**Visit note: indoor delivery robot with a screen**

The customer runs hospitals and laboratories where staff push supplies along corridors all day. They want a self-driving delivery base with a flat load deck and a touch screen on a mast. We expect 200 a year.

- **Load:** 80 kg, usually one 600 x 400 mm crate up to 300 mm tall. Its centre may lie 130 mm ahead of or behind the deck's middle, and 150 mm above the deck.
- **Driving:** 1.2 m/s laden, also up 5% slopes. Dry 1:12 ramps, 30 mm lift gaps and 4 mm sills at creeping speed. Floors are smooth, sometimes damp.
- **Size:** at most 820 mm long, 550 mm wide and 1,050 mm high. It must turn round in a 1.2 m corridor. Mass under 65 kg.
- **Screen:** their standard 7 inch unit with a VESA 75 mount, its middle 750 to 950 mm above the floor. People will lean on it: 50 N at the head must not tip the empty robot, and 80 N must leave no lasting bend.
- **People:** it works among staff and patients. It must watch at least 200 degrees ahead, stop within 1.5 m from full speed on the level, and stop on touch at either end. Emergency stops must be within reach from both sides.
- **Energy:** four hours between charges, by hand or at their dock. The dock has two sprung tongues, 80 mm apart and 140 mm above the floor, which stand out from its face. Each presses with up to 30 N. They supply 29.2 V and 10 A.
- **Service:** battery and electronics reachable from above with hand tools.

We work as any builder of small vehicles does: sheet metal, machining, welding, coating and electronics assembly, with suppliers for castings, mouldings, extrusions, printed parts, rubber, springs and drives.

## Design

**What a laden robot asks of two wheels**

I allow 60 kg for the robot, so 140 kg moves. Starting at 0.5 m/s² up a 5% slope with 2% rolling drag takes 140 x (0.5 + 0.49 + 0.20) = 166 N.

**1. Two driven wheels at mid-length, steered by their speed difference.** The swept circle over the safety edges is 824 mm. With the driven wheels 270 mm nearer one end, it would be about 1,320 mm, too wide for the corridor.

**2. 160 mm wheels, each with its own motor and gearbox.**
- Need: 83 N x 0.08 m = 6.6 N m and 100 W a wheel, at 143 rpm.
- Supply: a 200 W servo motor through 16:1 gives 9.6 N m rated and 19 N m peak. The motor turns at 2,290 rpm of its 3,000.
- The gearbox reaches into the wheel, and its two 60 mm bore bearings carry it. The motors then fit end to end, with 42 mm between their encoders.

**Keeping the tyres down without tipping the load**

**3. Rocking arms.** At the foot of a 1:12 ramp, six rigid wheels would leave the driven pair hanging: 20 mm x 300/540 = 11 mm. A plain spring on each driven wheel cures that, but presses equally hard laden and empty. Set for the laden 425 N, the pair would lift three quarters of the empty robot's weight off its castors. So each driven wheel shares an arm with a front castor, and the frame bears on a pivot between them. A centred load adds 785 x 300/470 x 70/240 = 146 N to the pair's estimated 280 N. At a friction of 0.6 that grips with 255 N, against the 166 N needed. With the load 130 mm aft, (280 + 83) x 0.6 = 218 N remain. The arms swing 4 degrees each way, which is 12 mm at the wheel, onto rubber buffers.

**4. The pivot lies 170 mm ahead of the axle and 116 mm high.** This is the line over which the body tips. Halfway between tyre and castor, about 120 mm ahead, the tyres would get more weight, but a load 130 mm forward would stand beyond the line. A coil spring of about 40 N on each arm's tail gives some tyre load back.

**5. Arms of 10 mm aluminium plate.** Profile, gearbox seat and pivot eye lie in one flat piece, and the same arm serves both sides. A 16 mm steel pin turns in two PTFE-lined bushes in a milled block.

**A frame that carries deck, mast and bumps**

**6. Welded steel sheet.** Floors are 3 mm, walls 2 mm. Laser and brake need no dedicated tools at 200 a year, and tabs locate the welds. The front floor steps up from 100 to 140 mm, to clear pivot blocks and castor seats.

**7. A backed front safety edge.** The step leaves the skirt rail unsupported where the edge is mounted. Peak thrust is 2 x 19/0.08 = 475 N. A flat stiffener, 22 x 3 mm, takes it across 194 mm to a rib: 475 x 194/4 = 23 N m, or 95 MPa. A bump at full speed presses harder, and has still to be worked out.

**8. Deck and top frame as one lid.** The deck is 4 mm aluminium, 440 x 685 mm, its top at 328 mm. Behind the mast's foot 634 mm stay free, enough for the crate. Two 20 x 40 mm box beams carry the mast 200 mm ahead of the front bulkhead. With 80 N at the head and the mast's own weight, they see 27 N m each, about 16 MPa.

**9. A hollow steel mast at the front edge.** It flares from 120 to 240 mm, and its head leans back 24 degrees, with the screen's middle at 849 mm. The battery lies behind the axle to balance it.

**Seeing and touching people**

**10. The lidar looks out of a slot under the deck.** There no load can block it. The slot's walls slope back 27 degrees a side, which gives about 234 degrees. On the mast it would look over low obstacles. Its plate levels on three sprung screws, turned from below.

**11. Safety edges round both ends stand 17 mm outside the covers.** The stop mushrooms sit in wells and project only 9 mm, so walls meet the edges first.

**12. Speed-dependent lidar fields.** From 1.2 m/s, 0.25 s of delay and a 1 m/s² stop take 0.30 + 0.72 = 1.02 m. In reverse there is no field, so the robot keeps to 0.1 m/s and relies on the edge.

**Power and leads**

**13. A 25.6 V, 24 Ah battery holds 614 Wh.** Rolling takes 140 x 0.20 x 1.2 = 34 W, about 45 W from the battery, and I estimate 60 W for the electronics. That gives about 5.8 hours. Two copper plates, 140 mm up and 80 mm apart, meet the dock's tongues. Their charge guard stands behind the battery, where a plain rim under the deck would cover 27 of its 30 mm. So the rear rim has a notch there, 86 mm wide and 30 mm deep, and the guard lifts straight out past the contacts' terminals.

**14. Leads run through edged windows in the bulkheads.** Motor leads drop through two 32 mm grommets with slack for the arms. The screen lead has 350 mm of slack, so the lid can be lifted and unplugged.

**Making**

- Frame, covers and mast: laser cut, folded or rolled, welded, powder coated. The two top beams are sawn from box section.
- Deck: laser cut, with its edges broken on the router.
- Arms, pivot blocks, castor seats, contact block: milled, the arms from laser-cut blanks.
- Hubs, pins, spring seats, contact sleeves: turned.
- Tyres: moulded onto the finished hubs.
- Port bezels and flaps: printed in nylon powder.
- Light lenses: laser cut acrylic, bent hot.
- Electronics tray, lidar plate, battery strap, contact bracket and contact plates: laser cut; strap and bracket also folded.
- Springs: coiled. Rubber and foam pads: die cut. Control board: etched and placed.
- Bought: drives, castors, buffers, battery, lidar, computer, screen, servo drive, safety relay, safety edges, switches.

**Assembly**

1. Weld and coat the frame. Fit rear castors, buffers, cover pads and safety edges.
2. Build each arm with block, gearbox, motor and front castor. Bolt it in from below, then fit the wheel through the side arch.
3. Fit lidar, computer and charging contacts.
4. Lower in the wired electronics tray, then clamp the battery.
5. Slide the covers on over the safety edges. Add the side panels.
6. Bolt mast and deck to the top frame. Fix this lid with twelve screws, which also free it for service.
7. Level the lidar and test every field and stop at full load.

**Check against the brief**

| Target | Verdict |
|---|---|
| 80 kg, crate, load zone | Crate fits. The beams see 785 x 0.226/8 = 22 N m each, 13 of 235 MPa; arms and pins have to be worked out. Estimated lift of the rear castors above 2.0 m/s² with the load 130 mm forward, against a 1 m/s² stop; to be tested |
| 1.2 m/s, 5% slope | Torque met by calculation: 6.6 of 9.6 N m; grip on damp slopes to be tested: at a friction of 0.4, 363 x 0.4 = 145 N is short of the 166 N start, which must be gentler there |
| 1:12 ramp, 30 mm gap, 4 mm sill | Dry ramp grip met by calculation: 140 x (0.81 + 0.20) = 141 of 218 N. From standstill with the load aft, the sill asks half the rear castors' load, over 250 N, and the gap nearly as much, so a run-up or larger castors must be worked out. To be tested |
| Size | Met: 729 x 484 x 935 mm, of 820 x 550 x 1,050 |
| 1.2 m corridor | Met: 824 mm, or 1,024 mm with the turning field |
| Under 65 kg | Estimated at 50 to 57 kg; to be weighed |
| Screen height | Met: 849 mm, within 750 to 950. The opening is drawn for a 182 x 114 mm unit; the customer must confirm theirs |
| 50 N without tipping | Estimated limit 64 N; to be tested |
| 80 N without lasting bend | Beams pass by calculation, 16 of 235 MPa; the foot has still to be worked out; top plate, strip and welds to be tested |
| 200 degrees of view | Met: about 234 |
| Stop within 1.5 m | 1.02 m calculated; to be tested |
| Stop on touch, stops on both sides | Fitted, but the stops lie only 228 mm above the floor, so people must stoop: reach missed. They must move to the mast's sides, below the screen and at least 600 mm up, as ISO 13850 advises, with their leads through its foot and a hatch in its back to reach their nuts. Its sides flare from about 505 mm up, and two switches, each 47 mm deep, leave 26 mm of its 120 mm neck for the leads, so flare, hatch and leads have to be worked out together; reach and function to be tested |
| Four hours | 5.8 estimated; to be tested |
| Dock | Position met. The plates lie 13.5 mm behind the safety edge's face, so the tongues' reach must be asked; docking to be tested. For charging by hand, the right side port has a socket |
| Service from above | Met for battery, tray, computer and charge guard, under a lid with twelve screws; missed for the lidar, which comes out only with the front cover off. The slot's ceiling and floor need screwed hatches over the lidar, which must unscrew from above |

**What I accept**

- The lidar's window lies 213 to 245 mm above the floor, so it misses lower objects. The safety edge meets only what reaches above 68 mm. For someone who has fallen that won't do: lidar and slot must come down until the scan plane stays, to the end of its longest field, under 200 mm, the height of the lying test body for driverless trucks, which also changes the floor and ribs beneath and moves the side ports and front leads. The edges must hang lower, to keep toes from the castors; how low they can, yet clear the ramps and keep a stiff backing outside the castors' swing, has to be worked out. None of the changes named here and in the table is in the model that follows yet, and all of them hold up its release.
- In reverse I expect it to cross only a 20 mm gap, so it should turn inside a lift and drive out forwards. Whether all their lifts leave it 824 mm for that is a question to the customer; if not, it needs larger castors.
- Full braking after a fault, on a very grippy floor with the load fully forward, noses the body onto its buffers. This stays open: the brakes can pull 2 x 16/0.08 = 400 N, or 2.9 m/s², so they must be weaker, yet hold on a ramp.
- Ramps steeper than 5% must be dry.
- With a flat battery, the brakes can be released only with a charger connected. It could block a corridor, so they need a small reserve battery.
- Long sheet blanks don't go in the tumbler, so their edges are brushed by hand.

design.py (build123d, millimetres) builds the pieces and their assembly, and ends with product, the parts list, where each made piece names the folder of its shop programs. Its other words: bodies: what moves as one, the first standing still; joins: how the copies of a body hold; joints: a tree, each at 0 in the pose drawn; stops: copies that meet at the end of a range; couples: gears, screws, belts and cables; rolls: how it runs on the floor; springs: their two ends; cables: drawn only; order: each copy with the way it comes from, and how far; show: about six seconds of the product at work; along: threaded on before the wire is fixed; carries: the load of its use; yearly: how many are made in a year; spec: the ratings, loads, sizes and flows of such a product; drives: what moves each axis; tools: tool points with their payload; unit: two parts of one bought reducer or screw. Part 1 of 4:

FILE: design.py
import math

from build123d import *


# Delivery robot for 80 kg: two drive wheels, each on a sprung rocking arm with a front castor, two rear castors, a front lidar and a screen mast.
# The front is -y and the robot's right side -x. Pieces that both ends share are drawn for the front, those that both sides share for +x.

SIDES = ENDS = (-1, 1)
UP, DOWN = (0, 0, 1), (0, 0, -1)
FROM_BASE = (Align.CENTER, Align.CENTER, Align.MIN)
FROM_TOP = (Align.CENTER, Align.CENTER, Align.MAX)
CLEAR = {3: 3.4, 4: 4.5, 5: 5.5, 6: 6.6, 8: 9}  # clearance holes, ISO 273 medium
PLAY = {4: 5.5, 6: 7.5}  # wider holes, where a piece is screwed to a weldment
SINK = {4: 9, 5: 11.2}  # countersinks for ISO 10642
PITCH = {3: 0.5, 4: 0.7, 5: 0.8, 6: 1, 8: 1.25, 12: 1.75, 22: 1}
CLINCH = {3: (4.2, 6.3, 1.5), 4: (5.4, 7.9, 2), 5: (6.4, 8.7, 2), 6: (8.7, 11, 4), 8: (10.5, 12.7, 5.5)}  # clinch nuts: shank, body, height
SKIN, SHEET, PLATE = 1.2, 2, 3  # gauges of covers, frame walls and frame plates
LEAD_IN = 0.5
EDGE_BREAK = 0.3  # on the cut edges of deck, covers, mast and frame, before coating
WELD_GAP = 0.1

# Covers
BODY_W, BODY_L, BODY_R = 450, 695, 50
SIDE_X, END_Y = BODY_W / 2, BODY_L / 2
SKIRT_Z, COVER_Z, RIM_Z = 70, 91, 324
SEAM_Y, SEAM_GAP, NOTCH_Y = 92, 1, 138
RIM_X, RIM_Y, RIM_R = 188, 306, 20  # inner edge of the rim under the deck
PANEL_LIP, PANEL_RETURN, PANEL_BEND = 14, 10, 1.5  # folds at the top and the bottom
PANEL_SCREWS = [(y, z) for y in (-86, 86) for z in (126, 274)]
COVER_SCREWS = [(-126, 126), (-220, 126)]
GRILLE_Z, GRILLE_RINGS, GRILLE_PITCH, GRILLE_HOLE = 221, (6, 10, 16, 22, 26), 8, 3.5  # the holes in each ring
SLOT_Z0, SLOT_Z1, SLOT_END_Y, SLOT_ANGLE, SLOT_LAND = 210, 258, -144, 27, 4
LIDAR_GAP, LIDAR_GAP_Y = 65, -305
LIGHT_Z0, LIGHT_Z1, LIGHT_X, LIGHT_TIP_Y, LIGHT_TAPER = 302, 315, 140, -222, 30
LENS_T, LENS_LAP = 2, 5
CHANNEL_W, CHANNEL_DEPTH, CHANNEL_WALL, LED_W, LED_T, LED_CAP = 16, 7, 1, 12, 4, 5
BUTTON_XS, BUTTON_Z, PANEL_HOLE = [107 * k for k in (-1, 0, 1)], 293, 22.3  # IEC 60947 panel hole for 22 mm devices
LEGEND_W, LEGEND_H, LEGEND_Z = 30, 15, 314
RELEASE_X = 0  # the brake release, at the buttons' height on the rear cover
SLIT_X, SLIT_Z, SLIT_L, SLIT_W = 10, 154, 12, 3
PEEP_Y, PEEP_Z, PEEP_D = -253, 161, 6
STOP_Y, STOP_Z, WELL_W, WELL_H, WELL_R, WELL_DEPTH = 190, 228, 76, 54, 22, 24
ANTENNA_Y, ANTENNA_Z, ANTENNA_L, ANTENNA_H, ANTENNA_T, ANTENNA_NOSE, ANTENNA_TIP = 170, 286, 124, 24, 9, 25, 4
ANTENNA_SCREW_Y, ANTENNA_LEAD_Y, ANTENNA_LEAD_D = 119, 200, 6
BUMPER_Z, BUMPER_H, BUMPER_OUT, BUMPER_END_Y = 79.5, 22, 17, 147
BUMPER_GROOVE_OUT, BUMPER_GROOVE_R = 3, 0.8

# Side ports
PORT_Y, PORT_Z, PORT_W, PORT_H, PORT_TOP, PORT_CHEEK, PORT_FOOT = -169, 175, 68, 68, 6, 8, 14
SCOOP_R, SCOOP_DEPTH = 15, 6  # 24 wide, under the flap's lip
POCKET_W, POCKET_H, POCKET_DEPTH, POCKET_WALL = 48, 46, 21, 2
PORT_SCREWS = [(s * 18, -29.5) for s in SIDES]
FLAP_W, FLAP_T, FLAP_DROP, FLAP_CROWN, FLAP_PLAY, FLAP_SWING = 56, 3, 57, 2.5, 0.5, 94
HINGE_V, HINGE_W, HINGE_R, HINGE_PIN, HINGE_PIN_L, HINGE_PIN_LEAD = 28, 3.7, 2.6, 2, 16, 0.35

# Deck
DECK_W, DECK_L, DECK_R, DECK_T = 440, 685, 45, 4
DECK_Z = RIM_Z + DECK_T
RIM_SCREWS = [(-201, -202), (201, -202), (-140, -319), (140, -319)]
DECK_SCREWS = [(x, -e * y) for e in ENDS for x, y in RIM_SCREWS]
TOP_SCREWS = [(s * 175, e * 147) for e in ENDS for s in SIDES]
TOP_SCREW_ROOM = 14

# Mast: depth is measured back from its face, rise up the head from the knee
MAST_Y, MAST_DEPTH, HEAD_DEPTH, MAST_TOP, MAST_TILT, KNEE_Z, KNEE_R, BACK_KNEE_R = -335, 40, 46, 935, 24, 735, 160, 200
NECK_W, HEAD_W, FLARE_Z0, FLARE_Z1, FLARE_R, HEAD_R = 120, 240, 580, 725, 380, 18
MAST_GAP = 0.15  # root gap of the mast's corner welds
FOOT_W, FOOT_L, FOOT_R = 164, 46, 10
FOOT_Y, MAST_Z = MAST_Y + MAST_DEPTH / 2, DECK_Z + PLATE
MAST_SCREWS = [(s * 71, FOOT_Y + e * 12.5) for e in ENDS for s in SIDES]
MAST_LEAD, MAST_LEAD_D, BUSHING_HOLE = (-20, FOOT_Y), 36, 30  # passes the screen lead with its plugs on
HEAD_RISE = (MAST_TOP - KNEE_Z) / math.cos(math.radians(MAST_TILT))
SCREEN_W, SCREEN_H, SCREEN_RISE, SCREEN_DEPTH, PICTURE_W, PICTURE_H = 182, 114, 125, 26, 155, 87
VESA, BRACKET_H = 75, 92  # VESA MIS-D 75 on the screen's back
HATCH_W, HATCH_H, HATCH_LAP = 130, 96, 16
HATCH_SCREWS = [(s * 73, SCREEN_RISE + e * 40) for e in ENDS for s in SIDES]

# Frame
FLOOR_Z, STEP_Z, RISER_Y, RISER_RELIEF = 100, 140, -141, 3  # the front floor steps up over the arms' pivots and castors
FLOOR_TOP, STEP_TOP, TOP_Z = FLOOR_Z + PLATE, STEP_Z + PLATE, RIM_Z - PLATE
COVER_GAP, PAD_D, PAD_T, PAD_HOLE = 2.5, 12, 3, 5  # room between the two weldments, bridged at each screw by a rubber pad
FRAME_INSET = SKIN + COVER_GAP
WALL_X = SIDE_X - FRAME_INSET - SHEET
BAY_Y, MOTOR_ROOM, WHEEL_ROOM, ARM_ROOM = 112, 42, 86, 4
BULKHEAD_TABS, SIDE_TAB_Z, TAB_W, TAB_PLAY = (-60, 60), 230, 30, 0.3
HAND_HOLE, HAND_HOLE_Z = (150, 48, 12), 139
LEDGE_X0, LEDGE_X1, LEDGE_Y = 130, 215, 158
WINDOW_W, WINDOW_H, WINDOW_R, WINDOWS = 120, 64, 8, [(135 * k, 238) for k in (-1, 0, 1)]
TIE_SLOT, TIE_PITCH, TIE_Z = (6, 3), 40, 196
ARCH_R, MUDGUARD_X, MUDGUARD_Z, MUDGUARD_LIP = 83, 165, 175, 12
RAIL_Z0, RAIL_Z1 = 66, STEP_Z + PLATE / 2
STIFFENER_W, STIFFENER_Z = 22, 85  # inside the front rail, just over the safety edge's nuts
FLOOR_RIB_X, FLOOR_RIB_FOOT, FLOOR_RIB_END_H, FLOOR_RIB_TAB_Y, FLOOR_RIB_RELIEF = 25, 36, 32, -235, 5
BEAM_X, BEAM_W, BEAM_H, BEAM_WALL, NOSE_W, NOSE_Y = 50, 20, 40, 1.5, 172, -339
BEAM_Y0, BEAM_Y1, BEAM_R = NOSE_Y + 4, RIM_Y - 6, 3
RIB_Y, RIB_L, RIB_H, RIB_MIDDLE, RIB_END_H, GUSSET_END_H = 165, 368, 52, 160, 22, 8
TOP_WINDOWS = [(x, y, w, length) for x, w in ((-108, 84), (0, 64), (108, 84)) for y, length in ((-228, 104), (0, 200), (228, 104))]
EDGE_SCREW_Z, EDGE_END_SCREWS, EDGE_SIDE_SCREWS = BUMPER_Z, (-160, 0, 160), (-165, -285)
EDGE_LEAD_X, EDGE_LEAD_D, EDGE_LEAD_L, EDGE_RISE_Y, GLAND_HOLE = 60, 9, 6, 306, 12.3  # each edge's lead rises through a gland in the floor
EDGE_RISES = [(-e * EDGE_LEAD_X, e * EDGE_RISE_Y) for e in ENDS]

# Drive units: the axial sizes run outward from the gearbox's mounting face
WHEEL_D, WHEEL_W, TRACK = 160, 38, 378
AXLE_Z = WHEEL_D / 2
WHEEL_IN, TREAD, WEB_IN, WEB_T, HUB_ROOM, HUB_RECESS, SPIGOT_D, WHEEL_PCD = 14, 7, 39, 7, 100, 124, 64, 80
HUB_D, HUB_SLOPE = WHEEL_D - 2 * TREAD, 6
GROOVES, GROOVE_W, GROOVE_L, GROOVE_DEPTH = 60, 2.5, 13, 1.5  # in each shoulder of the tread
FACE_X = (TRACK - WHEEL_W) / 2 - WHEEL_IN
FLANGE_D, FLANGE_T, PILOT_D, OUTPUT_D, FLANGE_PCD, ADAPTER_T, RATIO = 128, 13, 96, 94, 114.5, 4, 16
MOTOR_SQUARE, MOTOR_PCD, MOTOR_PILOT, MOTOR_SHAFT, MOTOR_L, BRAKE_L, ENCODER_L = 60, 70, 50, 14, 75, 26, 17  # IEC 60 mm servo flange
MOTOR_FACE = -FLANGE_T - ADAPTER_T
ARM_T, ARM_RING_R, ARM_EYE_R, ARM_FILLET, ARM_SWING = 10, 66, 18, 10, 4  # the wheel rises and falls 12 mm; the foot or crest of a 1:12 ramp takes 3 degrees
PIVOT_Y, PIVOT_Z = -170, 116  # the body's tipping line: ahead of the load's centre, and high, so that the rear castors stay down when the tyres skid
PIN_D, PIN_PLAY, COLLAR_FLATS, COLLAR_T, PIN_THREAD, PIN_THREAD_L = 16, 0.04, 24, 3, 12, 19
BLOCK_L, BLOCK_W, BLOCK_H, BUSH_OD, BUSH_L, BUSH_FLANGE, BUSH_FLANGE_D = 60, 45, 40, 18, 12, 1, 24
BLOCK_X, BLOCK_Z = FACE_X - COLLAR_T - BUSH_FLANGE - BLOCK_L / 2, STEP_Z - BLOCK_H
BLOCK_SCREWS, BLOCK_DOWELS = [(s * 20, e * 15) for e in ENDS for s in SIDES], [(-6, -15), (6, 15)]
BLOCK_BORE_Z, BLOCK_LEAD_IN = PIVOT_Z - BLOCK_Z, 1
DOWEL_HOLE, DOWEL_SLIP, DOWEL_DEPTH, DOWEL_IN = 3.98, 4.02, 10, 9  # reamed for 4 mm dowels, to press and to slip
FLOOR_DOWEL_HOLE = 4.1  # wider in the welded floor, so that any pivot block's pair of dowels goes in
CLIP_GROOVE, CLIP_D, CLIP_T, CLIP_PLAY = 12, 23, 1.3, 0.05  # DIN 6799 size 12
CLIP_AT = -COLLAR_T - BLOCK_L - 2 * BUSH_FLANGE - 0.3
PIN_END, PIN_SHOULDER, PIN_TIP, PIN_RELIEF = CLIP_AT - CLIP_T - 3.4, ARM_T - 0.5, ARM_T + PIN_THREAD_L, (9.4, 3)
CASTOR_D, CASTOR_W, CASTOR_TRAIL, CASTOR_PLATE, CASTOR_PLATE_T, CASTOR_BOLTS = 75, 25, 30, (77, 67), 2.5, (61.5, 51.5)  # as high as the floor
SEAT_W, SEAT_L, SEAT_H, SEAT_SCREWS, SEAT_DOWELS, SEAT_THREAD = 78, 70, 16, (-15, 15), (-6, 6), 17
CASTOR_Y, CASTOR_XS = 270, {-1: FACE_X - SEAT_W / 2, 1: 158}
CASTORS = [(s * CASTOR_XS[e], e * CASTOR_Y) for e in ENDS for s in SIDES]
CASTOR_HOLES = [(s * CASTOR_BOLTS[0] / 2, e * CASTOR_BOLTS[1] / 2) for e in ENDS for s in SIDES]
CASTOR_SCREWS = [(x + u, y + v) for x, y in CASTORS for u, v in CASTOR_HOLES]
SEAT_MIDDLE = FLOOR_Z + SEAT_H / 2
ARM_BACK, ARM_BELLY, ARM_KEEL_Y, ARM_NOSE_H = 12, -28, -113, 24  # heights from the wheel's axis
TAIL_Y, TAIL_TOP, TAIL_H, TAIL_THREAD = 143, -16.5, 16, 10
ARM_EYE, ARM_NOSE = (PIVOT_Y, PIVOT_Z - AXLE_Z), (-CASTOR_Y, SEAT_MIDDLE - AXLE_Z)
ARM_SEAT_HOLES, ARM_DOWEL_HOLES = ([(ARM_NOSE[0] + y, ARM_NOSE[1]) for y in row] for row in (SEAT_SCREWS, SEAT_DOWELS))
ARM_X, TAIL_Z = FACE_X + ARM_T / 2, AXLE_Z + TAIL_TOP
BUFFER_D, BUFFER_H, BUFFER_STUD, BUFFER_YS = 25, 15, 18, {-1: -290, 1: 130}  # over each castor seat, and over each arm's tail
FRONT_BUFFERS, REAR_BUFFERS = [(s * CASTOR_XS[-1], BUFFER_YS[-1]) for s in SIDES], [(s * ARM_X, BUFFER_YS[1]) for s in SIDES]
COIL_Y, COIL_OD, COIL_WIRE, COIL_TURNS, COIL_FREE, COIL_FITTED = 94, 24, 2, 8.5, 83, 60  # the wheel spring presses each tail down with 41 N, and stays seated over the whole swing
COIL_SEAT_D, COIL_SEAT_T, COIL_GUIDE_D, COIL_GUIDE_L, COIL_GUIDE_LEAD_IN, COIL_ROOM = 26, 3, 19.4, 9, 2, 32
COILS, COIL_Z = [(s * ARM_X, COIL_Y) for s in SIDES], TAIL_Z + COIL_SEAT_T
SPRING_LUG_Z, SPRING_LUG_L = COIL_Z + COIL_FITTED + COIL_SEAT_T, 28

# Equipment
TRAY_Z, TRAY_W, TRAY_L = 176, 372, 216
LUG_X, LUG_W, LUG_L, LUG_TAB, LUG_HOLE = 65, 30, 25, 12, 15
TRAY_SCREWS = [(s * LUG_X, e * (BAY_Y - LUG_HOLE)) for e in ENDS for s in SIDES]
TRAY_TOP = TRAY_Z + SHEET
TRAY_GROMMETS, GROMMET_HOLE = [(s * 26, 74) for s in SIDES], 40  # each passes a motor's plugs, 21.3 across corners, beside its other leads
GROMMET_TIE_Y, GROMMET_TIE_PITCH = 42, 20
BOARD_AT, BOARD_W, BOARD_L, BOARD_T, STANDOFF_L = (-5, -15), 130, 100, 1.6, 8
BOARD_HOLES, BOARD_HOLE_D, BOARD_R, VOLTS = [(s * 60, e * 45) for e in ENDS for s in SIDES], 3.2, 3, 25.6
BOARD_Z = TRAY_Z + STANDOFF_L
BOARD_PLUGS = {  # keyed headers: middle and turn
    "right front light": (-47, -42, 0), "computer": (-28, -42, 0), "power button": (-9, -42, 0), "user button": (10, -42, 0), "left front light": (28, -42, 0), "computer supply": (45, -42, 0),
    "right brake": (-44, 42, 0), "right rear light": (-31, 42, 0), "battery": (-17, 42, 0), "release button": (0, 42, 0), "charge guard": (17, 42, 0), "left rear light": (31, 42, 0), "left brake": (44, 42, 0),
    "right stop": (-24, 21, 0), "left stop": (24, 21, 0),
    "servo drive": (-57, -15, 90), "supply": (57, -24, 90), "converter": (57, -3, 90), "safety relay": (57, 18, 90)}
SERVO_AT, SERVO_W, SERVO_L, SERVO_H = (-130, -20), 97, 150, 33
SERVO_SCREWS = [(s * 30, e * 69) for e in ENDS for s in SIDES]
CHOPPER_AT, CHOPPER_W, CHOPPER_L, CHOPPER_H, CHOPPER_BOLTS, CHOPPER_PLUG_X = (-124, 83), 56, 36, 30, 72, -18
CHOPPER_SCREWS = [(CHOPPER_AT[0] + s * CHOPPER_BOLTS / 2, CHOPPER_AT[1]) for s in SIDES]
DIN_X, DIN_L, DIN_SCREWS, DIN_H, CLAMP_W = 125, 210, (-70, 70), 7.5, 9.5  # EN 60715 top-hat rail 35 x 7.5
DEVICES = {"Contactor": (35, 50, 65), "Precharge relay": (17.5, 45, 62), "Fuse block": (35, 45, 62), "Converter": (52.5, 42, 55), "Safety relay": (45, 62, 80)}  # front to rear: width, height of terminals and nose
DEVICE_WIDTHS = [width for width, *_ in DEVICES.values()]
DEVICE_YS = {name: sum(DEVICE_WIDTHS[:k]) + (DEVICE_WIDTHS[k] - sum(DEVICE_WIDTHS)) / 2 for k, name in enumerate(DEVICES)}
BATTERY_Y, BATTERY_W, BATTERY_L, BATTERY_H, CRADLE_H, CRADLE_RIM = 207, 230, 170, 125, 22, 22
BATTERY_Z = FLOOR_TOP + SHEET
BATTERY_PLUGS = {"power": (90, 158), "charge": (90, 255), "data": (-20, 158)}
STRAP_Y, STRAP_W, STRAP_X, STRAP_FOOT = 200, 40, 120, 26
STRAP_PAD, STRAP_PAD_X, STRAP_PAD_L, STRAP_PAD_W, STRAP_PAD_R, STRAP_SQUEEZE = 6, 85, 50, 38, 3, 2
STRAP_SCREWS = [(s * 135, STRAP_Y) for s in SIDES]
COMPUTER_Y, COMPUTER_W, COMPUTER_L, COMPUTER_H = -170, 150, 90, 42
COMPUTER_SCREWS = [(s * 85, y) for y in (-205, -172) for s in SIDES]
COMPUTER_PLUGS, COMPUTER_PORT_X, PORT_LEVEL = (-133, -145, -157), 64, 170  # its front plugs are level with the lidar's
LIDAR_Y, LIDAR_Z, LIDAR_W, LIDAR_H, LIDAR_HEAD = -270, 155, 60, 50, 46
LIDAR_SCREWS, LIDAR_PLUGS, LIDAR_PLUG_L = [(s * 20, e * 20) for e in ENDS for s in SIDES], {"data": 2, "fields": -14}, 14
LEVEL_T, LEVEL_RIM, LEVEL_SCREWS = 4, 8, [(0, -42), (-40, 20), (40, 20)]  # three sprung screws, turned from under the robot with its covers on, tilt the scan plane by 1.3 degrees each way
LIDAR_FEET = [(x, LIDAR_Y + y) for x, y in LEVEL_SCREWS]
SPRING_OD, SPRING_WIRE, SPRING_COILS, SPRING_FREE, SPRING_FITTED = 9, 1, 3, 11.5, LIDAR_Z - LEVEL_T - STEP_TOP  # 23 N each, against 3.3 N of weight in all
SPEAKER_W, SPEAKER_BOLTS, SPEAKER_FLANGE = 80, 68, 4
SPEAKER_STUDS = [(s * SPEAKER_BOLTS / 2, GRILLE_Z + e * SPEAKER_BOLTS / 2) for e in ENDS for s in SIDES]
DOCK_Z, DOCK_Y, DOCK_W, DOCK_H, DOCK_T, DOCK_R, DOCK_SCREWS = 140, 336, 130, 36, 14, 5, (-11, 11)
CONTACT_X, CONTACT_W, CONTACT_H, CONTACT_T, CONTACT_R, CONTACT_SINK = 40, 40, 24, 5, 4, 4
CONTACT_POCKET = CONTACT_W + 0.4, CONTACT_H + 0.4, CONTACT_R + 0.2
SLEEVE_HOLE, SLEEVE_D, SLEEVE_L, SLEEVE_FLANGE_D, SLEEVE_FLANGE = 10, 9.9, DOCK_T - CONTACT_SINK + 0.1, 12, 2  # longer than its hole, so that the nut clamps only metal
DOCK_FEET, DOCK_BRACKET_W = [(s * 17, 312) for s in SIDES], 56
GUARD_AT, GUARD_W, GUARD_L, GUARD_H, GUARD_BOLTS, GUARD_PLUGS = (87, 318), 56, 30, 26, 68, {"sense": -21, "socket": -7, "battery": 7, "plates": 21}
GUARD_SCREWS = [(GUARD_AT[0] + s * GUARD_BOLTS / 2, GUARD_AT[1]) for s in SIDES]


def at(origin, normal=UP, x_dir=None):
    """A place whose z points along normal."""
    return Location(Plane(origin, x_dir or ((0, 1, 0) if normal[0] else (1, 0, 0)), normal))


def on_side(s, y, z, out=0):
    """On a side cover, z outward and y up."""
    return at((s * (SIDE_X + out), y, z), (s, 0, 0), (0, s, 0))


def on_front(x, z, out=0):
    return at((x, -END_Y - out, z), (0, -1, 0))


def on_axle(s, out=0):
    """On a wheel's axis, z outward from the gearbox's mounting face and y up."""
    return at((s * (FACE_X + out), 0, AXLE_Z), (s, 0, 0), (0, s, 0))


def on_pivot(s, out=0):
    return at((s * (FACE_X + out), PIVOT_Y, PIVOT_Z), (s, 0, 0), (0, s, 0))


HEAD = Plane((0, MAST_Y, KNEE_Z), (1, 0, 0), (0, -math.cos(math.radians(MAST_TILT)), math.sin(math.radians(MAST_TILT))))
HALF_TURN, FLIP = Rot(0, 0, 180), Rot(180, 0, 0)
TO_END, TO_SIDE = {-1: Location(), 1: HALF_TURN}, {-1: HALF_TURN, 1: Location()}


def on_head(x, rise, depth=0):
    return Location(HEAD) * Pos(x, rise, -depth)


def polar(d, count, start=0):
    return [(d / 2 * math.cos(a), d / 2 * math.sin(a)) for a in (math.radians(start + 360 * k / count) for k in range(count))]


def plan(inset, start, thickness=0):
    """The body's plan ahead of y = -start, inset from the covers; with a thickness, a U-shaped wall."""
    with BuildSketch(mode=Mode.PRIVATE) as outline:
        RectangleRounded(BODY_W - 2 * inset, BODY_L - 2 * inset, BODY_R - inset)
        if thickness:
            offset(outline.sketch, -thickness, mode=Mode.SUBTRACT)
        with Locations((0, -start)):
            Rectangle(2 * BODY_W, BODY_L, align=(Align.CENTER, Align.MAX), mode=Mode.INTERSECT)
    return outline.sketch


def bent(points, thickness, radius):
    """The section of a bent strip whose middle runs through the points; radius is the inner one."""
    with BuildSketch(mode=Mode.PRIVATE) as section:
        with BuildLine():
            FilletPolyline(*points, radius=radius + thickness / 2)
            offset(amount=thickness / 2, side=Side.BOTH)
        make_face()
        for end, before in ((points[0], points[1]), (points[-1], points[-2])):
            way = Vector(end) - Vector(before)
            with Locations(Location(end, math.degrees(math.atan2(way.Y, way.X)))):
                Rectangle(thickness, 2 * thickness, align=(Align.MIN, Align.CENTER), mode=Mode.SUBTRACT)
    return section.sketch


# ---------------------------------------------------------------- Frame

def floor_plan(end, holes):
    """The floor ahead of the drive units or behind them, seen from above."""
    with BuildSketch(mode=Mode.PRIVATE) as outline:
        add(plan(FRAME_INSET + SHEET, MOTOR_ROOM).moved(TO_END[end]))
        with GridLocations(2 * FACE_X, 0, 2, 1):
            RectangleRounded(46, FLANGE_D + 2 * ARM_ROOM, 5, mode=Mode.SUBTRACT)  # gearbox flanges
        with GridLocations(2 * SIDE_X, 0, 2, 1):
            RectangleRounded(2 * (SIDE_X - FACE_X + ARM_ROOM), 2 * WHEEL_ROOM, 5, mode=Mode.SUBTRACT)  # wheels and arms
        with Locations([(x, end * (BAY_Y + SHEET / 2)) for x in BULKHEAD_TABS]):
            Rectangle(TAB_W + TAB_PLAY, SHEET + TAB_PLAY, mode=Mode.SUBTRACT)
        for spots, d in holes:
            with Locations(spots):
                Circle(d / 2, mode=Mode.SUBTRACT)
    return outline.sketch


def at_blocks(spots):
    return [(s * BLOCK_X + x, PIVOT_Y + y) for s in SIDES for x, y in spots]


def make_front_floor():
    low, high = FLOOR_Z + PLATE / 2, STEP_Z + PLATE / 2
    with BuildPart() as sheet:
        with BuildSketch(Plane.XY.offset(FLOOR_Z)):
            add(floor_plan(-1, [(FRONT_BUFFERS + at_blocks(BLOCK_SCREWS), CLINCH[6][0]), (LIDAR_FEET, CLEAR[5]), (COMPUTER_SCREWS, CLINCH[4][0]), (EDGE_RISES[:1], GLAND_HOLE),
                                (at_blocks(BLOCK_DOWELS), FLOOR_DOWEL_HOLE)]))  # the dowels' holes are reamed after welding, and put both axles in line
            with Locations([(s * WALL_X, RISER_Y) for s in SIDES]):
                Rectangle(2 * RISER_RELIEF, 5 * PLATE, mode=Mode.SUBTRACT)  # the folds stand clear of the skirt rail and its nuts
            with Locations([(s * FLOOR_RIB_X, FLOOR_RIB_TAB_Y) for s in SIDES]):
                Rectangle(SHEET + TAB_PLAY, TAB_W + TAB_PLAY, mode=Mode.SUBTRACT)
        extrude(amount=STEP_TOP - FLOOR_Z)
        with BuildSketch(Plane.YZ):
            add(bent([(0, low), (RISER_Y, low), (RISER_Y, high), (-END_Y, high)], PLATE, PLATE))
        extrude(amount=SIDE_X, both=True, mode=Mode.INTERSECT)
    return sheet.part


def make_rear_floor():
    with BuildPart() as sheet:
        with BuildSketch(Plane.XY.offset(FLOOR_Z)):
            add(floor_plan(1, [(CASTOR_SCREWS[8:], CLINCH[8][0]), (REAR_BUFFERS, CLINCH[6][0]), (STRAP_SCREWS + DOCK_FEET, CLINCH[5][0]), (GUARD_SCREWS, CLINCH[4][0]), (EDGE_RISES[1:], GLAND_HOLE)]))
            with Locations(COILS):
                RectangleRounded(COIL_ROOM, COIL_ROOM, 8, mode=Mode.SUBTRACT)  # wheel springs
        extrude(amount=PLATE)
    return sheet.part


def make_bulkhead():
    with BuildPart() as wall:
        with BuildSketch(Plane.XZ.offset(BAY_Y)):
            with Locations((0, FLOOR_TOP)):
                Rectangle(2 * WALL_X, TOP_Z - 6 - FLOOR_TOP, align=(Align.CENTER, Align.MIN))
                with Locations([(x, 0) for x in BULKHEAD_TABS]):
                    Rectangle(TAB_W, PLATE - 0.5, align=(Align.CENTER, Align.MAX))
                Rectangle(2 * LEDGE_X0 - 6, TOP_Z - FLOOR_TOP, align=(Align.CENTER, Align.MIN))
            with Locations((0, SIDE_TAB_Z)):
                Rectangle(2 * (WALL_X + SHEET - 0.3), TAB_W)  # tabs into the side walls, which space the two halves of the frame
            with Locations([(s * BEAM_X, TOP_Z) for s in SIDES]):
                Rectangle(BEAM_W + 8, 2 * BEAM_H + 3, mode=Mode.SUBTRACT)
            with Locations(WINDOWS):  # cable ways
                RectangleRounded(WINDOW_W, WINDOW_H, WINDOW_R, mode=Mode.SUBTRACT)
            with Locations([(x, TIE_Z) for x, _ in WINDOWS]), GridLocations(TIE_PITCH, 0, 3, 1):
                SlotOverall(*TIE_SLOT, mode=Mode.SUBTRACT)
            with Locations((0, HAND_HOLE_Z)):
                RectangleRounded(*HAND_HOLE, mode=Mode.SUBTRACT)  # hand hole to the motors' leads
            with Locations([(s * LUG_X, TRAY_Z - SHEET / 2) for s in SIDES]):
                Rectangle(LUG_TAB + TAB_PLAY, SHEET + TAB_PLAY, mode=Mode.SUBTRACT)
            with Locations([(x, SPRING_LUG_Z + PLATE / 2) for x, _ in COILS]):  # the rear one takes the spring lugs here
                Rectangle(LUG_TAB + TAB_PLAY, PLATE + TAB_PLAY, mode=Mode.SUBTRACT)
        extrude(amount=SHEET)
        web, top = -BAY_Y - SHEET / 2, TOP_Z - SHEET / 2
        for x in (LEDGE_X0, -LEDGE_X1):  # ledges for the top frame
            with BuildSketch(Plane.YZ.offset(x)):
                add(bent([(web, TOP_Z - 10), (web, top), (-LEDGE_Y, top)], SHEET, SHEET))
            extrude(amount=LEDGE_X1 - LEDGE_X0)
        with Locations([(x, y, TOP_Z) for x, y in TOP_SCREWS[:2]]):
            Hole(CLINCH[6][0] / 2, SHEET)
    return wall.part


def bulkhead_lug(length, thickness, hole_at, nut):
    with BuildPart() as lug:
        with BuildSketch():
            Rectangle(LUG_W, length, align=(Align.CENTER, Align.MIN))
            Rectangle(LUG_TAB, SHEET - 0.3, align=(Align.CENTER, Align.MAX))
            with Locations((0, hole_at)):
                Circle(CLINCH[nut][0] / 2, mode=Mode.SUBTRACT)
        extrude(amount=-thickness)
        fillet(lug.edges().filter_by(Axis.Z).group_by(Axis.Y)[-1], 5)
    return lug.part


def make_tray_lug():
    return bulkhead_lug(LUG_L, SHEET, LUG_HOLE, 4)


def make_spring_lug():
    return bulkhead_lug(SPRING_LUG_L, PLATE, BAY_Y - COIL_Y, 5)


def make_side_wall():
    with BuildPart() as wall:
        with BuildSketch(Plane.YZ.offset(WALL_X)):
            with Locations((0, SKIRT_Z)):
                Rectangle(2 * (BAY_Y + SHEET), TOP_Z - SKIRT_Z, align=(Align.CENTER, Align.MIN))
            with Locations((0, GRILLE_Z)):
                RectangleRounded(SPEAKER_W + 6, SPEAKER_W + 6, 6, mode=Mode.SUBTRACT)
            with Locations((0, AXLE_Z)):
                Circle(ARCH_R, mode=Mode.SUBTRACT)  # the wheel comes off through the arch
            with Locations((0, SKIRT_Z)):
                RectangleRounded(2 * SEAM_Y + 6, 12, 3, mode=Mode.SUBTRACT)  # room for the side panel's lower fold
            with Locations([(e * (BAY_Y + SHEET), SIDE_TAB_Z) for e in ENDS]):
                Rectangle(2 * SHEET, TAB_W + TAB_PLAY, mode=Mode.SUBTRACT)
            with Locations(PANEL_SCREWS):
                Circle(CLINCH[4][0] / 2, mode=Mode.SUBTRACT)
        extrude(amount=SHEET)
    return wall.part


def make_mudguard():
    """Roofs the wheel in, from bulkhead to bulkhead and from under the tray to the side wall."""
    lip, roof = MUDGUARD_X + SKIN / 2, MUDGUARD_Z - SKIN / 2
    with BuildPart() as guard:
        with BuildSketch(Plane.XZ):
            add(bent([(lip, MUDGUARD_Z - MUDGUARD_LIP), (lip, roof), (WALL_X, roof)], SKIN, PANEL_BEND))
        extrude(amount=BAY_Y - WELD_GAP, both=True)
    return guard.part


def make_skirt_rail():
    with BuildPart() as rail:
        with BuildSketch(Plane.XY.offset(RAIL_Z0)):
            add(plan(FRAME_INSET, BAY_Y + SHEET, SHEET))
        extrude(amount=RAIL_Z1 - RAIL_Z0)
        with BuildSketch(Plane.YZ):
            with Locations((-NOTCH_Y, SKIRT_Z)):
                Rectangle(NOTCH_Y, SKIRT_Z, align=(Align.MIN, Align.MAX))
            with Locations(COVER_SCREWS + [(y, EDGE_SCREW_Z) for y in EDGE_SIDE_SCREWS]):
                Circle(CLINCH[4][0] / 2)
        extrude(amount=BODY_W, both=True, mode=Mode.SUBTRACT)
        with Locations([on_front(x, EDGE_SCREW_Z) for x in EDGE_END_SCREWS]):
            Hole(CLINCH[4][0] / 2, 10)
        with Locations(on_front(EDGE_LEAD_X, EDGE_SCREW_Z)):
            Hole(EDGE_LEAD_D / 2, 10)
    return rail.part


def make_rear_skirt_rail():
    with BuildPart() as rail:
        add(make_skirt_rail())
        with BuildSketch(Plane.XZ):
            with Locations((0, DOCK_Z)):
                RectangleRounded(DOCK_W + 10, DOCK_H + 10, DOCK_R)  # the charging contacts stand in this notch
        extrude(amount=END_Y, mode=Mode.SUBTRACT)
    return rail.part


def make_rail_stiffener():
    """Backs the front safety edge all round, where the floor has stepped up and away from it."""
    with BuildPart() as stiffener:
        with BuildSketch(Plane.XY.offset(STIFFENER_Z)):
            add(plan(FRAME_INSET + SHEET, BUMPER_END_Y, STIFFENER_W))
        extrude(amount=PLATE)
    return stiffener.part


def make_floor_rib():
    """Takes a bump on the front safety edge from the stiffener back to the floor's riser."""
    front, back = FRAME_INSET + SHEET - END_Y, RISER_Y - PLATE / 2 - WELD_GAP
    with BuildPart() as rib:
        with BuildSketch(Plane.YZ) as outline:
            Polygon((front, STEP_Z), (front, RAIL_Z0), (front + FLOOR_RIB_FOOT, RAIL_Z0), (back, STEP_Z - FLOOR_RIB_END_H), (back, STEP_Z), align=None)
            chamfer(outline.vertices().group_by(Axis.X)[-1].sort_by(Axis.Y)[-1], FLOOR_RIB_RELIEF)  # clears the fold
            with Locations((FLOOR_RIB_TAB_Y, STEP_Z)):
                Rectangle(TAB_W, PLATE - 0.5, align=(Align.CENTER, Align.MIN))
            with Locations((front, STIFFENER_Z + PLATE / 2)):
                Rectangle(STIFFENER_W + WELD_GAP, PLATE + TAB_PLAY, align=(Align.MIN, Align.CENTER), mode=Mode.SUBTRACT)
        extrude(amount=SHEET / 2, both=True)
    return rib.part


def make_cover_pad():
    """Drawn at its free thickness; the cover squeezes it by a sixth."""
    with BuildPart() as pad:
        Cylinder(PAD_D / 2, PAD_T, align=FROM_BASE)
        Hole(PAD_HOLE / 2)
    return pad.part


def make_top_plate():
    with BuildPart() as top:
        with BuildSketch(Plane.XY.offset(TOP_Z)):
            RectangleRounded(2 * RIM_X - 4, 2 * RIM_Y - 4, RIM_R)
            with Locations((0, NOSE_Y)):
                RectangleRounded(NOSE_W, 60, 4, align=(Align.CENTER, Align.MIN))
            for x, y, w, length in TOP_WINDOWS:
                with Locations((x, y)):
                    RectangleRounded(w, length, 12, mode=Mode.SUBTRACT)
            for spots, d in ((TOP_SCREWS, PLAY[6]), (MAST_SCREWS, CLINCH[6][0]), ([MAST_LEAD], MAST_LEAD_D)):
                with Locations(spots):
                    Circle(d / 2, mode=Mode.SUBTRACT)
        extrude(amount=PLATE)
    return top.part


def make_top_beam():
    with BuildPart() as beam:
        with BuildSketch(Plane.XZ.offset(-BEAM_Y1)):
            RectangleRounded(BEAM_W, BEAM_H, BEAM_R)
            RectangleRounded(BEAM_W - 2 * BEAM_WALL, BEAM_H - 2 * BEAM_WALL, BEAM_R - BEAM_WALL, mode=Mode.SUBTRACT)
        extrude(amount=BEAM_Y1 - BEAM_Y0)
    return beam.part


def make_top_rib():
    """Carries the mast's moment from the beams out to the four top screws."""
    with BuildPart() as rib:
        with BuildSketch(Plane.XZ):
            Polygon((0, 0), (0, -RIB_H), (RIB_MIDDLE / 2, -RIB_H), (RIB_L / 2, -RIB_END_H), (RIB_L / 2, 0), align=None)
            with Locations((BEAM_X, 0)):
                Rectangle(BEAM_W + 0.6, BEAM_H, align=(Align.CENTER, Align.MAX), mode=Mode.SUBTRACT)
            mirror(about=Plane.YZ)
        extrude(amount=SHEET / 2, both=True)
    return rib.part


def make_beam_gusset():
    """Shuts a beam's front end, and backs the top plate beside the mast's screws."""
    tip = NOSE_W / 2 - 2 - BEAM_X
    with BuildPart() as gusset:
        with BuildSketch(Plane.XZ):
            Polygon((-BEAM_W / 2, 0), (-BEAM_W / 2, -BEAM_H), (BEAM_W / 2, -BEAM_H), (tip, -GUSSET_END_H), (tip, 0), align=None)
        extrude(amount=PLATE / 2, both=True)
    return gusset.part


def make_battery_cradle():
    w, length, low = BATTERY_W / 2 + 1 + SHEET / 2, BATTERY_L / 2 + 1 + SHEET / 2, SHEET / 2
    with BuildPart() as cradle:
        with BuildSketch(Plane.XZ):
            add(bent([(-w, CRADLE_H), (-w, low), (w, low), (w, CRADLE_H)], SHEET, SHEET))
        extrude(amount=length - 10, both=True)
        with BuildSketch(Plane.YZ):
            add(bent([(-length, CRADLE_H), (-length, low), (length, low), (length, CRADLE_H)], SHEET, SHEET))
        extrude(amount=w - 10, both=True)
        with BuildSketch():
            RectangleRounded(BATTERY_W - 2 * CRADLE_RIM, BATTERY_L - 2 * CRADLE_RIM, 12)
        extrude(amount=SHEET, mode=Mode.SUBTRACT)
    return cradle.part


STRAP_TOP = BATTERY_Z + BATTERY_H + STRAP_PAD - STRAP_SQUEEZE


def make_battery_strap():
    low, high, leg = FLOOR_TOP + SHEET / 2, STRAP_TOP + SHEET / 2, STRAP_X + SHEET / 2
    with BuildPart() as strap:
        with BuildSketch(Plane.XZ.offset(-STRAP_Y)):
            add(bent([(-leg - STRAP_FOOT, low), (-leg, low), (-leg, high), (leg, high), (leg, low), (leg + STRAP_FOOT, low)], SHEET, SHEET))
        extrude(amount=STRAP_W / 2, both=True)
        with Locations([(x, y, FLOOR_TOP + SHEET) for x, y in STRAP_SCREWS]):
            Hole(CLEAR[5] / 2, SHEET)
    return strap.part


def make_strap_pad():
    """Drawn at its free thickness; squeezed by a third, the two hold the battery down with three times its weight."""
    with BuildPart() as pad:
        with BuildSketch():
            RectangleRounded(STRAP_PAD_L, STRAP_PAD_W, STRAP_PAD_R)
        extrude(amount=STRAP_PAD)
    return pad.part


def make_electronics_tray():
    """Lifts out between the covers' rims."""
    with BuildPart() as tray:
        with BuildSketch(Plane.XY.offset(TRAY_Z)):
            RectangleRounded(TRAY_W, TRAY_L, 5)
            with Locations([(x, GROMMET_TIE_Y) for x, _ in TRAY_GROMMETS]), GridLocations(GROMMET_TIE_PITCH, 0, 2, 1):
                SlotOverall(*TIE_SLOT, rotation=90, mode=Mode.SUBTRACT)
        extrude(amount=SHEET)
        for spots, d in (
            (TRAY_SCREWS, PLAY[4]), (TRAY_GROMMETS, GROMMET_HOLE), ([(BOARD_AT[0] + x, BOARD_AT[1] + y) for x, y in BOARD_HOLES], CLINCH[3][0]),
            ([(SERVO_AT[0] + x, SERVO_AT[1] + y) for x, y in SERVO_SCREWS] + [(DIN_X, y) for y in DIN_SCREWS] + CHOPPER_SCREWS, CLINCH[4][0]),
        ):
            with Locations([(x, y, TRAY_TOP) for x, y in spots]):
                Hole(d / 2, SHEET)
    return tray.part


def make_lidar_bracket():
    """A levelling plate, drawn under the lidar's middle. Three screws from under the floor draw it down onto their springs."""
    (_, front), _, (side, _) = LEVEL_SCREWS
    with BuildPart() as bracket:
        with BuildSketch():
            with Locations((0, front - LEVEL_RIM)):
                RectangleRounded(2 * (side + LEVEL_RIM), LIDAR_W / 2 - front + LEVEL_RIM, LEVEL_RIM, align=(Align.CENTER, Align.MIN))
        extrude(amount=-LEVEL_T)
        with Locations(LEVEL_SCREWS):
            Hole(CLINCH[5][0] / 2)
        with Locations(LIDAR_SCREWS):
            Hole(CLEAR[4] / 2)
    return bracket.part


def make_contact_bracket():
    upright, low = DOCK_Y - PLATE / 2, FLOOR_TOP + PLATE / 2
    with BuildPart() as bracket:
        with BuildSketch(Plane.YZ):
            add(bent([(DOCK_FEET[0][1] - 12, low), (upright, low), (upright, DOCK_Z + 14)], PLATE, PLATE))
        extrude(amount=DOCK_BRACKET_W / 2, both=True)
        with Locations([(x, y, FLOOR_TOP + PLATE) for x, y in DOCK_FEET]):
            Hole(CLEAR[5] / 2, PLATE)
        with Locations([at((x, DOCK_Y, DOCK_Z), (0, 1, 0)) for x in DOCK_SCREWS]):
            Hole(CLEAR[4] / 2, PLATE)
    return bracket.part


def make_contact_block():
    with BuildPart() as block:
        with BuildSketch():
            RectangleRounded(DOCK_W, DOCK_H, DOCK_R)
        extrude(amount=DOCK_T)
        with BuildSketch(Plane.XY.offset(DOCK_T)):
            with GridLocations(2 * CONTACT_X, 0, 2, 1):
                RectangleRounded(*CONTACT_POCKET)
        extrude(amount=-CONTACT_SINK, mode=Mode.SUBTRACT)
        with GridLocations(2 * CONTACT_X, 0, 2, 1):
            Hole(SLEEVE_HOLE / 2)
        with Locations([(x, 0) for x in DOCK_SCREWS]):
            Hole(2)  # M4
    return block.part


def make_contact_plate():
    with BuildPart() as contact:
        with BuildSketch():
            RectangleRounded(CONTACT_W, CONTACT_H, CONTACT_R)
        extrude(amount=CONTACT_T)
        with Locations((0, 0, CONTACT_T)):
            CounterSinkHole(CLEAR[5] / 2, SINK[5] / 2, counter_sink_angle=90)
    return contact.part


def make_contact_sleeve():
    """Carries the current from the plate to the ring terminal on its flange."""
    with BuildPart() as sleeve:
        Cylinder(SLEEVE_FLANGE_D / 2, SLEEVE_FLANGE, align=FROM_BASE)
        Cylinder(SLEEVE_D / 2, SLEEVE_L, align=FROM_TOP)
        chamfer(sleeve.edges().sort_by(Axis.Z)[0], LEAD_IN)
        Hole(CLEAR[5] / 2)
    return sleeve.part


def make_spring():
    with BuildPart() as spring:
        Cylinder(SPRING_OD / 2, SPRING_FITTED, align=FROM_BASE)
        Hole(SPRING_OD / 2 - SPRING_WIRE)
    return spring.part


def make_control_board():
    with BuildPart() as board:
        with BuildSketch():
            RectangleRounded(BOARD_W, BOARD_L, BOARD_R)
            with Locations(BOARD_HOLES):
                Circle(BOARD_HOLE_D / 2, mode=Mode.SUBTRACT)
        extrude(amount=BOARD_T)
    return board.part


# ---------------------------------------------------------------- Drive units

def make_swing_arm():
    """A rocker that shares its pivot's load between drive wheel and front castor. Lies in its own xy plane about the wheel's axis, with x toward the robot's rear."""
    nose_y, nose_z = ARM_NOSE
    keel, tip, brow, throat = (ARM_KEEL_Y, ARM_BELLY), (TAIL_Y, TAIL_TOP - TAIL_H), (nose_y + SEAT_L / 2, nose_z + ARM_NOSE_H / 2), PIVOT_Y + ARM_EYE_R
    with BuildPart() as arm:
        with BuildSketch() as outline:
            Circle(ARM_RING_R)
            Polygon((0, ARM_BACK), (throat, ARM_BACK), (throat, ARM_EYE[1]), touch(brow, -1, ARM_EYE, ARM_EYE_R), brow, (nose_y, nose_z + ARM_NOSE_H / 2), (nose_y, nose_z - ARM_NOSE_H / 2),
                    (nose_y + SEAT_SCREWS[1], nose_z - ARM_NOSE_H / 2), (PIVOT_Y, ARM_BELLY), keel, touch(keel, 1), align=None)  # its back is level, to pass under the floor
            with Locations(ARM_EYE):
                Circle(ARM_EYE_R)
            with Locations(ARM_NOSE):
                SlotOverall(SEAT_L, ARM_NOSE_H)
            Polygon((0, TAIL_TOP), touch(tip, -1), tip, (TAIL_Y, TAIL_TOP), align=None)
            fillet(outline.vertices().filter_by(lambda v: PIVOT_Y < v.X < TAIL_Y and min(abs(v.Y - z) for z in (ARM_BACK, TAIL_TOP)) < 0.01), ARM_FILLET)
        extrude(amount=ARM_T)
        Hole(PILOT_D / 2)  # H7 for the gearbox's pilot
        with Locations(ARM_EYE):
            Hole(PIN_D / 2)  # H7
        chamfer(arm.edges().filter_by(GeomType.CIRCLE).filter_by(lambda e: min(abs(e.radius - d / 2) for d in (PILOT_D, PIN_D)) < 0.01), LEAD_IN)
        with PolarLocations(FLANGE_PCD / 2, 4):
            Hole(3)  # M6
        with Locations(ARM_SEAT_HOLES):
            Hole(CLEAR[6] / 2)
        with Locations(ARM_DOWEL_HOLES):
            Hole(DOWEL_SLIP / 2)
        with Locations(at((COIL_Y, TAIL_TOP, ARM_T / 2), (0, 1, 0))):
            Hole(2.5, TAIL_THREAD)  # M5, for the spring's seat
            Hole(2.1, TAIL_THREAD + 3)
    return arm.part


def touch(point, way, centre=(0, 0), radius=ARM_RING_R):
    """Where a tangent from the point meets the arm's ring, or its eye."""
    x, y = point[0] - centre[0], point[1] - centre[1]
    turn = math.atan2(y, x) + way * math.acos(radius / math.hypot(x, y))
    return centre[0] + radius * math.cos(turn), centre[1] + radius * math.sin(turn)


def make_wheel_spring():
    with BuildPart() as spring:
        Cylinder(COIL_OD / 2, COIL_FITTED, align=FROM_BASE)
        Hole(COIL_OD / 2 - COIL_WIRE)
    return spring.part


def make_spring_seat():
    """One stands on the arm's tail, and one hangs under the spring lug."""
    with BuildPart() as seat:
        Cylinder(COIL_SEAT_D / 2, COIL_SEAT_T, align=FROM_TOP)
        Cylinder(COIL_GUIDE_D / 2, COIL_GUIDE_L, align=FROM_BASE)
        chamfer(seat.edges().sort_by(Axis.Z)[-1], COIL_GUIDE_LEAD_IN)
        Hole(CLEAR[5] / 2)
    return seat.part

def make_pivot_block():
    """Hangs under the front floor's step, just ahead of its riser."""
    with BuildPart() as block:
        Box(BLOCK_L, BLOCK_W, BLOCK_H, align=FROM_BASE)
        with Locations(at((0, 0, BLOCK_BORE_Z), (1, 0, 0))):
            Hole(BUSH_OD / 2)  # H7 for the bushes
        chamfer(block.edges().filter_by(GeomType.CIRCLE), BLOCK_LEAD_IN)
        with Locations(BLOCK_SCREWS):
            Hole(CLEAR[6] / 2)
        with Locations([(x, y, BLOCK_H) for x, y in BLOCK_DOWELS]):
            Hole(DOWEL_HOLE / 2, DOWEL_DEPTH)  # dowels, pressed
    return block.part


def make_pivot_pin():
    run = (PIN_D - PIN_PLAY) / 2
    with BuildPart() as pin:
        with BuildSketch(Plane.XZ):
            Polygon((0, PIN_END), (run - LEAD_IN, PIN_END), (run, PIN_END + LEAD_IN), (run, PIN_SHOULDER - LEAD_IN), (run - LEAD_IN, PIN_SHOULDER),
                    (PIN_THREAD / 2, PIN_SHOULDER), (PIN_THREAD / 2, PIN_TIP - 1), (PIN_THREAD / 2 - 1, PIN_TIP), (0, PIN_TIP), align=None)
            with Locations((CLIP_GROOVE / 2, CLIP_AT)):
                Rectangle(PIN_D, CLIP_T + CLIP_PLAY, align=(Align.MIN, Align.MAX), mode=Mode.SUBTRACT)
            with Locations((PIN_RELIEF[0] / 2, PIN_SHOULDER)):
                Rectangle(3, PIN_RELIEF[1], align=(Align.MIN, Align.MIN), mode=Mode.SUBTRACT)  # thread relief
        revolve(axis=Axis.Z)
        with BuildSketch():
            RegularPolygon(COLLAR_FLATS / 2, 6, major_radius=False)  # collar, for the spanner
        extrude(amount=-COLLAR_T)
    return pin.part


def make_castor_seat():
    """Its +x face is screwed and dowelled to the arm's nose."""
    with BuildPart() as seat:
        Box(SEAT_W, SEAT_L, SEAT_H, align=FROM_BASE)
        with Locations(CASTOR_HOLES):
            Hole(4)  # M8
        with Locations([at((SEAT_W / 2, y, SEAT_H / 2), (1, 0, 0)) for y in SEAT_SCREWS]):
            Hole(3, SEAT_THREAD)  # M6
            Hole(2.5, SEAT_THREAD + 2)
        with Locations([at((SEAT_W / 2, y, SEAT_H / 2), (1, 0, 0)) for y in SEAT_DOWELS]):
            Hole(DOWEL_HOLE / 2, DOWEL_DEPTH)  # dowels, pressed
    return seat.part


def make_wheel_hub():
    outer = WHEEL_IN + WHEEL_W
    with BuildPart() as hub:
        with BuildSketch(Plane.XZ):
            Polygon((HUB_RECESS / 2, WHEEL_IN), (HUB_D / 2, WHEEL_IN), (HUB_D / 2, outer), (HUB_RECESS / 2, outer), (HUB_RECESS / 2 - HUB_SLOPE, WEB_IN + WEB_T), (SPIGOT_D / 2, WEB_IN + WEB_T),
                    (SPIGOT_D / 2, WEB_IN + LEAD_IN), (SPIGOT_D / 2 + LEAD_IN, WEB_IN), (HUB_ROOM / 2, WEB_IN), (HUB_RECESS / 2, WEB_IN - HUB_SLOPE), align=None)
        revolve(axis=Axis.Z)
        with PolarLocations(WHEEL_PCD / 2, 6):
            Hole(CLEAR[5] / 2)
    return hub.part


def make_tyre():
    with BuildPart() as tyre:
        with Locations((0, 0, WHEEL_IN)):
            Cylinder(WHEEL_D / 2, WHEEL_W, align=FROM_BASE)
        fillet(tyre.edges().filter_by(GeomType.CIRCLE), 4)
        Hole(HUB_D / 2)
        with Locations((0, 0, WHEEL_IN), (0, 0, WHEEL_IN + WHEEL_W)), PolarLocations(WHEEL_D / 2, GROOVES, 180 / GROOVES):
            Box(2 * GROOVE_DEPTH, GROOVE_W, 2 * GROOVE_L, mode=Mode.SUBTRACT)
    return tyre.part


# ---------------------------------------------------------------- Covers and deck

def cover_skin():
    """What the front and the rear skin share."""
    start = SEAM_Y + SEAM_GAP / 2
    with BuildPart() as skin:
        with BuildSketch(Plane.XY.offset(SKIRT_Z)):
            add(plan(0, start, SKIN))
        extrude(amount=RIM_Z - SKIN - SKIRT_Z)
        with BuildSketch(Plane.YZ):
            with Locations((-NOTCH_Y, COVER_Z)):
                Rectangle(BODY_L, COVER_Z, align=(Align.MAX, Align.MAX))
            with Locations(COVER_SCREWS):
                Circle(PLAY[4] / 2)
            Polygon((BODY_R - END_Y, LIGHT_Z0), (LIGHT_TIP_Y, LIGHT_Z0), (LIGHT_TIP_Y, LIGHT_Z0 + 2), (LIGHT_TIP_Y - LIGHT_TAPER, LIGHT_Z1), (BODY_R - END_Y, LIGHT_Z1), align=None)
        extrude(amount=BODY_W, both=True, mode=Mode.SUBTRACT)
        with BuildSketch(Plane.XZ.offset(END_Y - BODY_R)) as lights:  # the light windows run on round the corners
            with Locations((LIGHT_X, LIGHT_Z0)):
                Rectangle(SIDE_X, LIGHT_Z1 - LIGHT_Z0, align=(Align.MIN, Align.MIN))
            fillet(lights.vertices().group_by(Axis.X)[0].sort_by(Axis.Y)[-1], 9)
            mirror(about=Plane.YZ)
        extrude(amount=2 * BODY_R, mode=Mode.SUBTRACT)
    return skin.part


def make_front_skin():
    with BuildPart() as skin:
        add(cover_skin())
        split(bisect_by=Plane.XY.offset(SLOT_Z1), keep=Keep.BOTTOM)
        with BuildSketch(Plane.YZ):
            with Locations((SLOT_END_Y, SLOT_Z0)):
                Rectangle(BODY_L, SLOT_Z1 - SLOT_Z0, align=(Align.MAX, Align.MIN))
            with Locations((PORT_Y, PORT_Z)):
                RectangleRounded(POCKET_W + 2 * POCKET_WALL + 0.8, POCKET_H + 2 * POCKET_WALL + 0.8, 4.4)
                with Locations(PORT_SCREWS):
                    Circle(CLEAR[3] / 2)
            with Locations((PEEP_Y, PEEP_Z)):
                Circle(PEEP_D / 2)
        extrude(amount=BODY_W, both=True, mode=Mode.SUBTRACT)
        with BuildSketch(Plane.XZ.offset(END_Y)):
            with Locations([(s * SLIT_X, SLIT_Z) for s in SIDES]):
                SlotOverall(SLIT_L, SLIT_W)
        extrude(amount=-SKIN, mode=Mode.SUBTRACT)
    return skin.part


def make_front_band():  # the skin above the lidar slot, rolled apart and joined by two short butt welds that are ground flush
    with BuildPart() as band:
        add(cover_skin())
        split(bisect_by=Plane.XY.offset(SLOT_Z1))
        with Locations([on_front(x, BUTTON_Z) for x in BUTTON_XS]):
            Hole(PANEL_HOLE / 2, SKIN)
    return band.part


def make_rear_skin():
    with BuildPart() as skin:
        add(cover_skin())
        with BuildSketch(Plane.YZ):
            with Locations((-STOP_Y, STOP_Z)):
                RectangleRounded(WELL_W, WELL_H, WELL_R)
            with Locations((-ANTENNA_SCREW_Y, ANTENNA_Z)):
                Circle(CLINCH[3][0] / 2)
            with Locations((-ANTENNA_LEAD_Y, ANTENNA_Z)):
                Circle(ANTENNA_LEAD_D / 2)
        extrude(amount=BODY_W, both=True, mode=Mode.SUBTRACT)
        with BuildSketch(Plane.XZ.offset(END_Y)):
            with Locations((0, DOCK_Z)):
                RectangleRounded(DOCK_W + 4, DOCK_H + 4, DOCK_R + 2)  # window for the charging contacts
            with Locations((RELEASE_X, BUTTON_Z)):
                Circle(PANEL_HOLE / 2)
        extrude(amount=-SKIN, mode=Mode.SUBTRACT)
    return skin.part


def rim(notched):
    with BuildPart() as ring:
        with BuildSketch(Plane.XY.offset(RIM_Z - SKIN)):
            add(plan(SKIN / 2, SEAM_Y + SEAM_GAP / 2))  # half laps the skin, for an outside corner weld
            RectangleRounded(2 * RIM_X, 2 * RIM_Y, RIM_R, mode=Mode.SUBTRACT)
            if notched:
                RectangleRounded(NOSE_W + 4, 2 * (2 - NOSE_Y), 6, mode=Mode.SUBTRACT)  # for the top plate's nose under the mast
            with Locations(RIM_SCREWS):
                Circle(CLINCH[4][0] / 2, mode=Mode.SUBTRACT)
        extrude(amount=SKIN)
    return ring.part


def make_front_rim():
    return rim(True)


def make_rear_rim():
    with BuildPart() as sheet:
        add(rim(False))
        with BuildSketch(Plane.XY.offset(RIM_Z - SKIN)):
            with Locations((-GUARD_AT[0], -GUARD_AT[1])):
                RectangleRounded(GUARD_BOLTS + 18, GUARD_L + 6, 3)  # the charge guard lifts out through this notch
        extrude(amount=SKIN, mode=Mode.SUBTRACT)
    return sheet.part


SLOT_SLOPE = math.tan(math.radians(SLOT_ANGLE))
SLOT_WALL_X = SIDE_X - SKIN - WELD_GAP
SLOT_WALL_L = (SLOT_WALL_X - LIDAR_GAP / 2 - 1) / math.cos(math.radians(SLOT_ANGLE))


def slot_plate(z, notched):
    back = SLOT_END_Y + SLOT_LAND
    with BuildPart() as sheet:
        with BuildSketch(Plane.XY.offset(z)):
            add(plan(SKIN + WELD_GAP, -back))
            Polygon((0, back - SIDE_X * SLOT_SLOPE), (SIDE_X, back), (SIDE_X, 0), (-SIDE_X, 0), (-SIDE_X, back), align=None, mode=Mode.SUBTRACT)
            if notched:
                RectangleRounded(LIDAR_GAP, -2 * LIDAR_GAP_Y, 4, mode=Mode.SUBTRACT)
            else:
                Rectangle(LIDAR_GAP, 2 * (SLOT_WALL_X * SLOT_SLOPE - LIDAR_GAP / 2 * SLOT_SLOPE - back), mode=Mode.SUBTRACT)
        extrude(amount=SKIN)
    return sheet.part


def make_slot_floor():
    return slot_plate(SLOT_Z0 - SKIN, True)


def make_slot_ceiling():
    return slot_plate(SLOT_Z1, False)


def make_slot_wall():
    with BuildPart() as wall:
        Box(SLOT_WALL_L, SLOT_Z1 - SLOT_Z0, SKIN, align=(Align.MAX, Align.CENTER, Align.MIN))
    return wall.part


def make_stop_well():
    with BuildPart() as well:
        with BuildSketch():
            RectangleRounded(WELL_W + 2 * SKIN, WELL_H + 2 * SKIN, WELL_R + SKIN)
            RectangleRounded(WELL_W, WELL_H, WELL_R, mode=Mode.SUBTRACT)
            with Locations((0, WELL_H / 2)):
                Rectangle(0.2, 4 * SKIN, mode=Mode.SUBTRACT)  # welded seam
        extrude(amount=WELL_DEPTH - SKIN)
    return well.part


def make_stop_plate():
    with BuildPart() as sheet:
        with BuildSketch():
            RectangleRounded(WELL_W + 8, WELL_H + 8, WELL_R + 4)
            Circle(PANEL_HOLE / 2, mode=Mode.SUBTRACT)
        extrude(amount=-SKIN)
    return sheet.part


def make_side_panel():
    face, low, top = SIDE_X - SKIN / 2, SKIRT_Z + SKIN / 2, RIM_Z - SKIN / 2
    with BuildPart() as panel:
        with BuildSketch(Plane.XZ):
            add(bent([(SIDE_X - PANEL_RETURN, low), (face, low), (face, top), (SIDE_X - PANEL_LIP, top)], SKIN, PANEL_BEND))
        extrude(amount=SEAM_Y - SEAM_GAP / 2, both=True)
        with BuildSketch(Plane.YZ.offset(SIDE_X)):
            with Locations(PANEL_SCREWS):
                Circle(PLAY[4] / 2)
            with Locations((0, GRILLE_Z)):
                Circle(GRILLE_HOLE / 2)
                for ring, count in enumerate(GRILLE_RINGS, 1):
                    with PolarLocations(ring * GRILLE_PITCH, count):
                        Circle(GRILLE_HOLE / 2)
        extrude(amount=-SKIN, mode=Mode.SUBTRACT)
    return panel.part


def corner_band(inset, thickness, height, lap):
    """A band inside the +x front corner, behind the light window."""
    with BuildPart() as band:
        with BuildSketch():
            add(plan(inset, -LIGHT_TIP_Y - lap, thickness))
            with Locations((LIGHT_X - lap, 0)):
                Rectangle(SIDE_X, 2 * BODY_L, align=(Align.MIN, Align.CENTER), mode=Mode.INTERSECT)
        extrude(amount=height / 2, both=True)
    return band.part


def make_light_lens():
    return corner_band(SKIN, LENS_T, LIGHT_Z1 - LIGHT_Z0 + 2 * LENS_LAP, LENS_LAP)
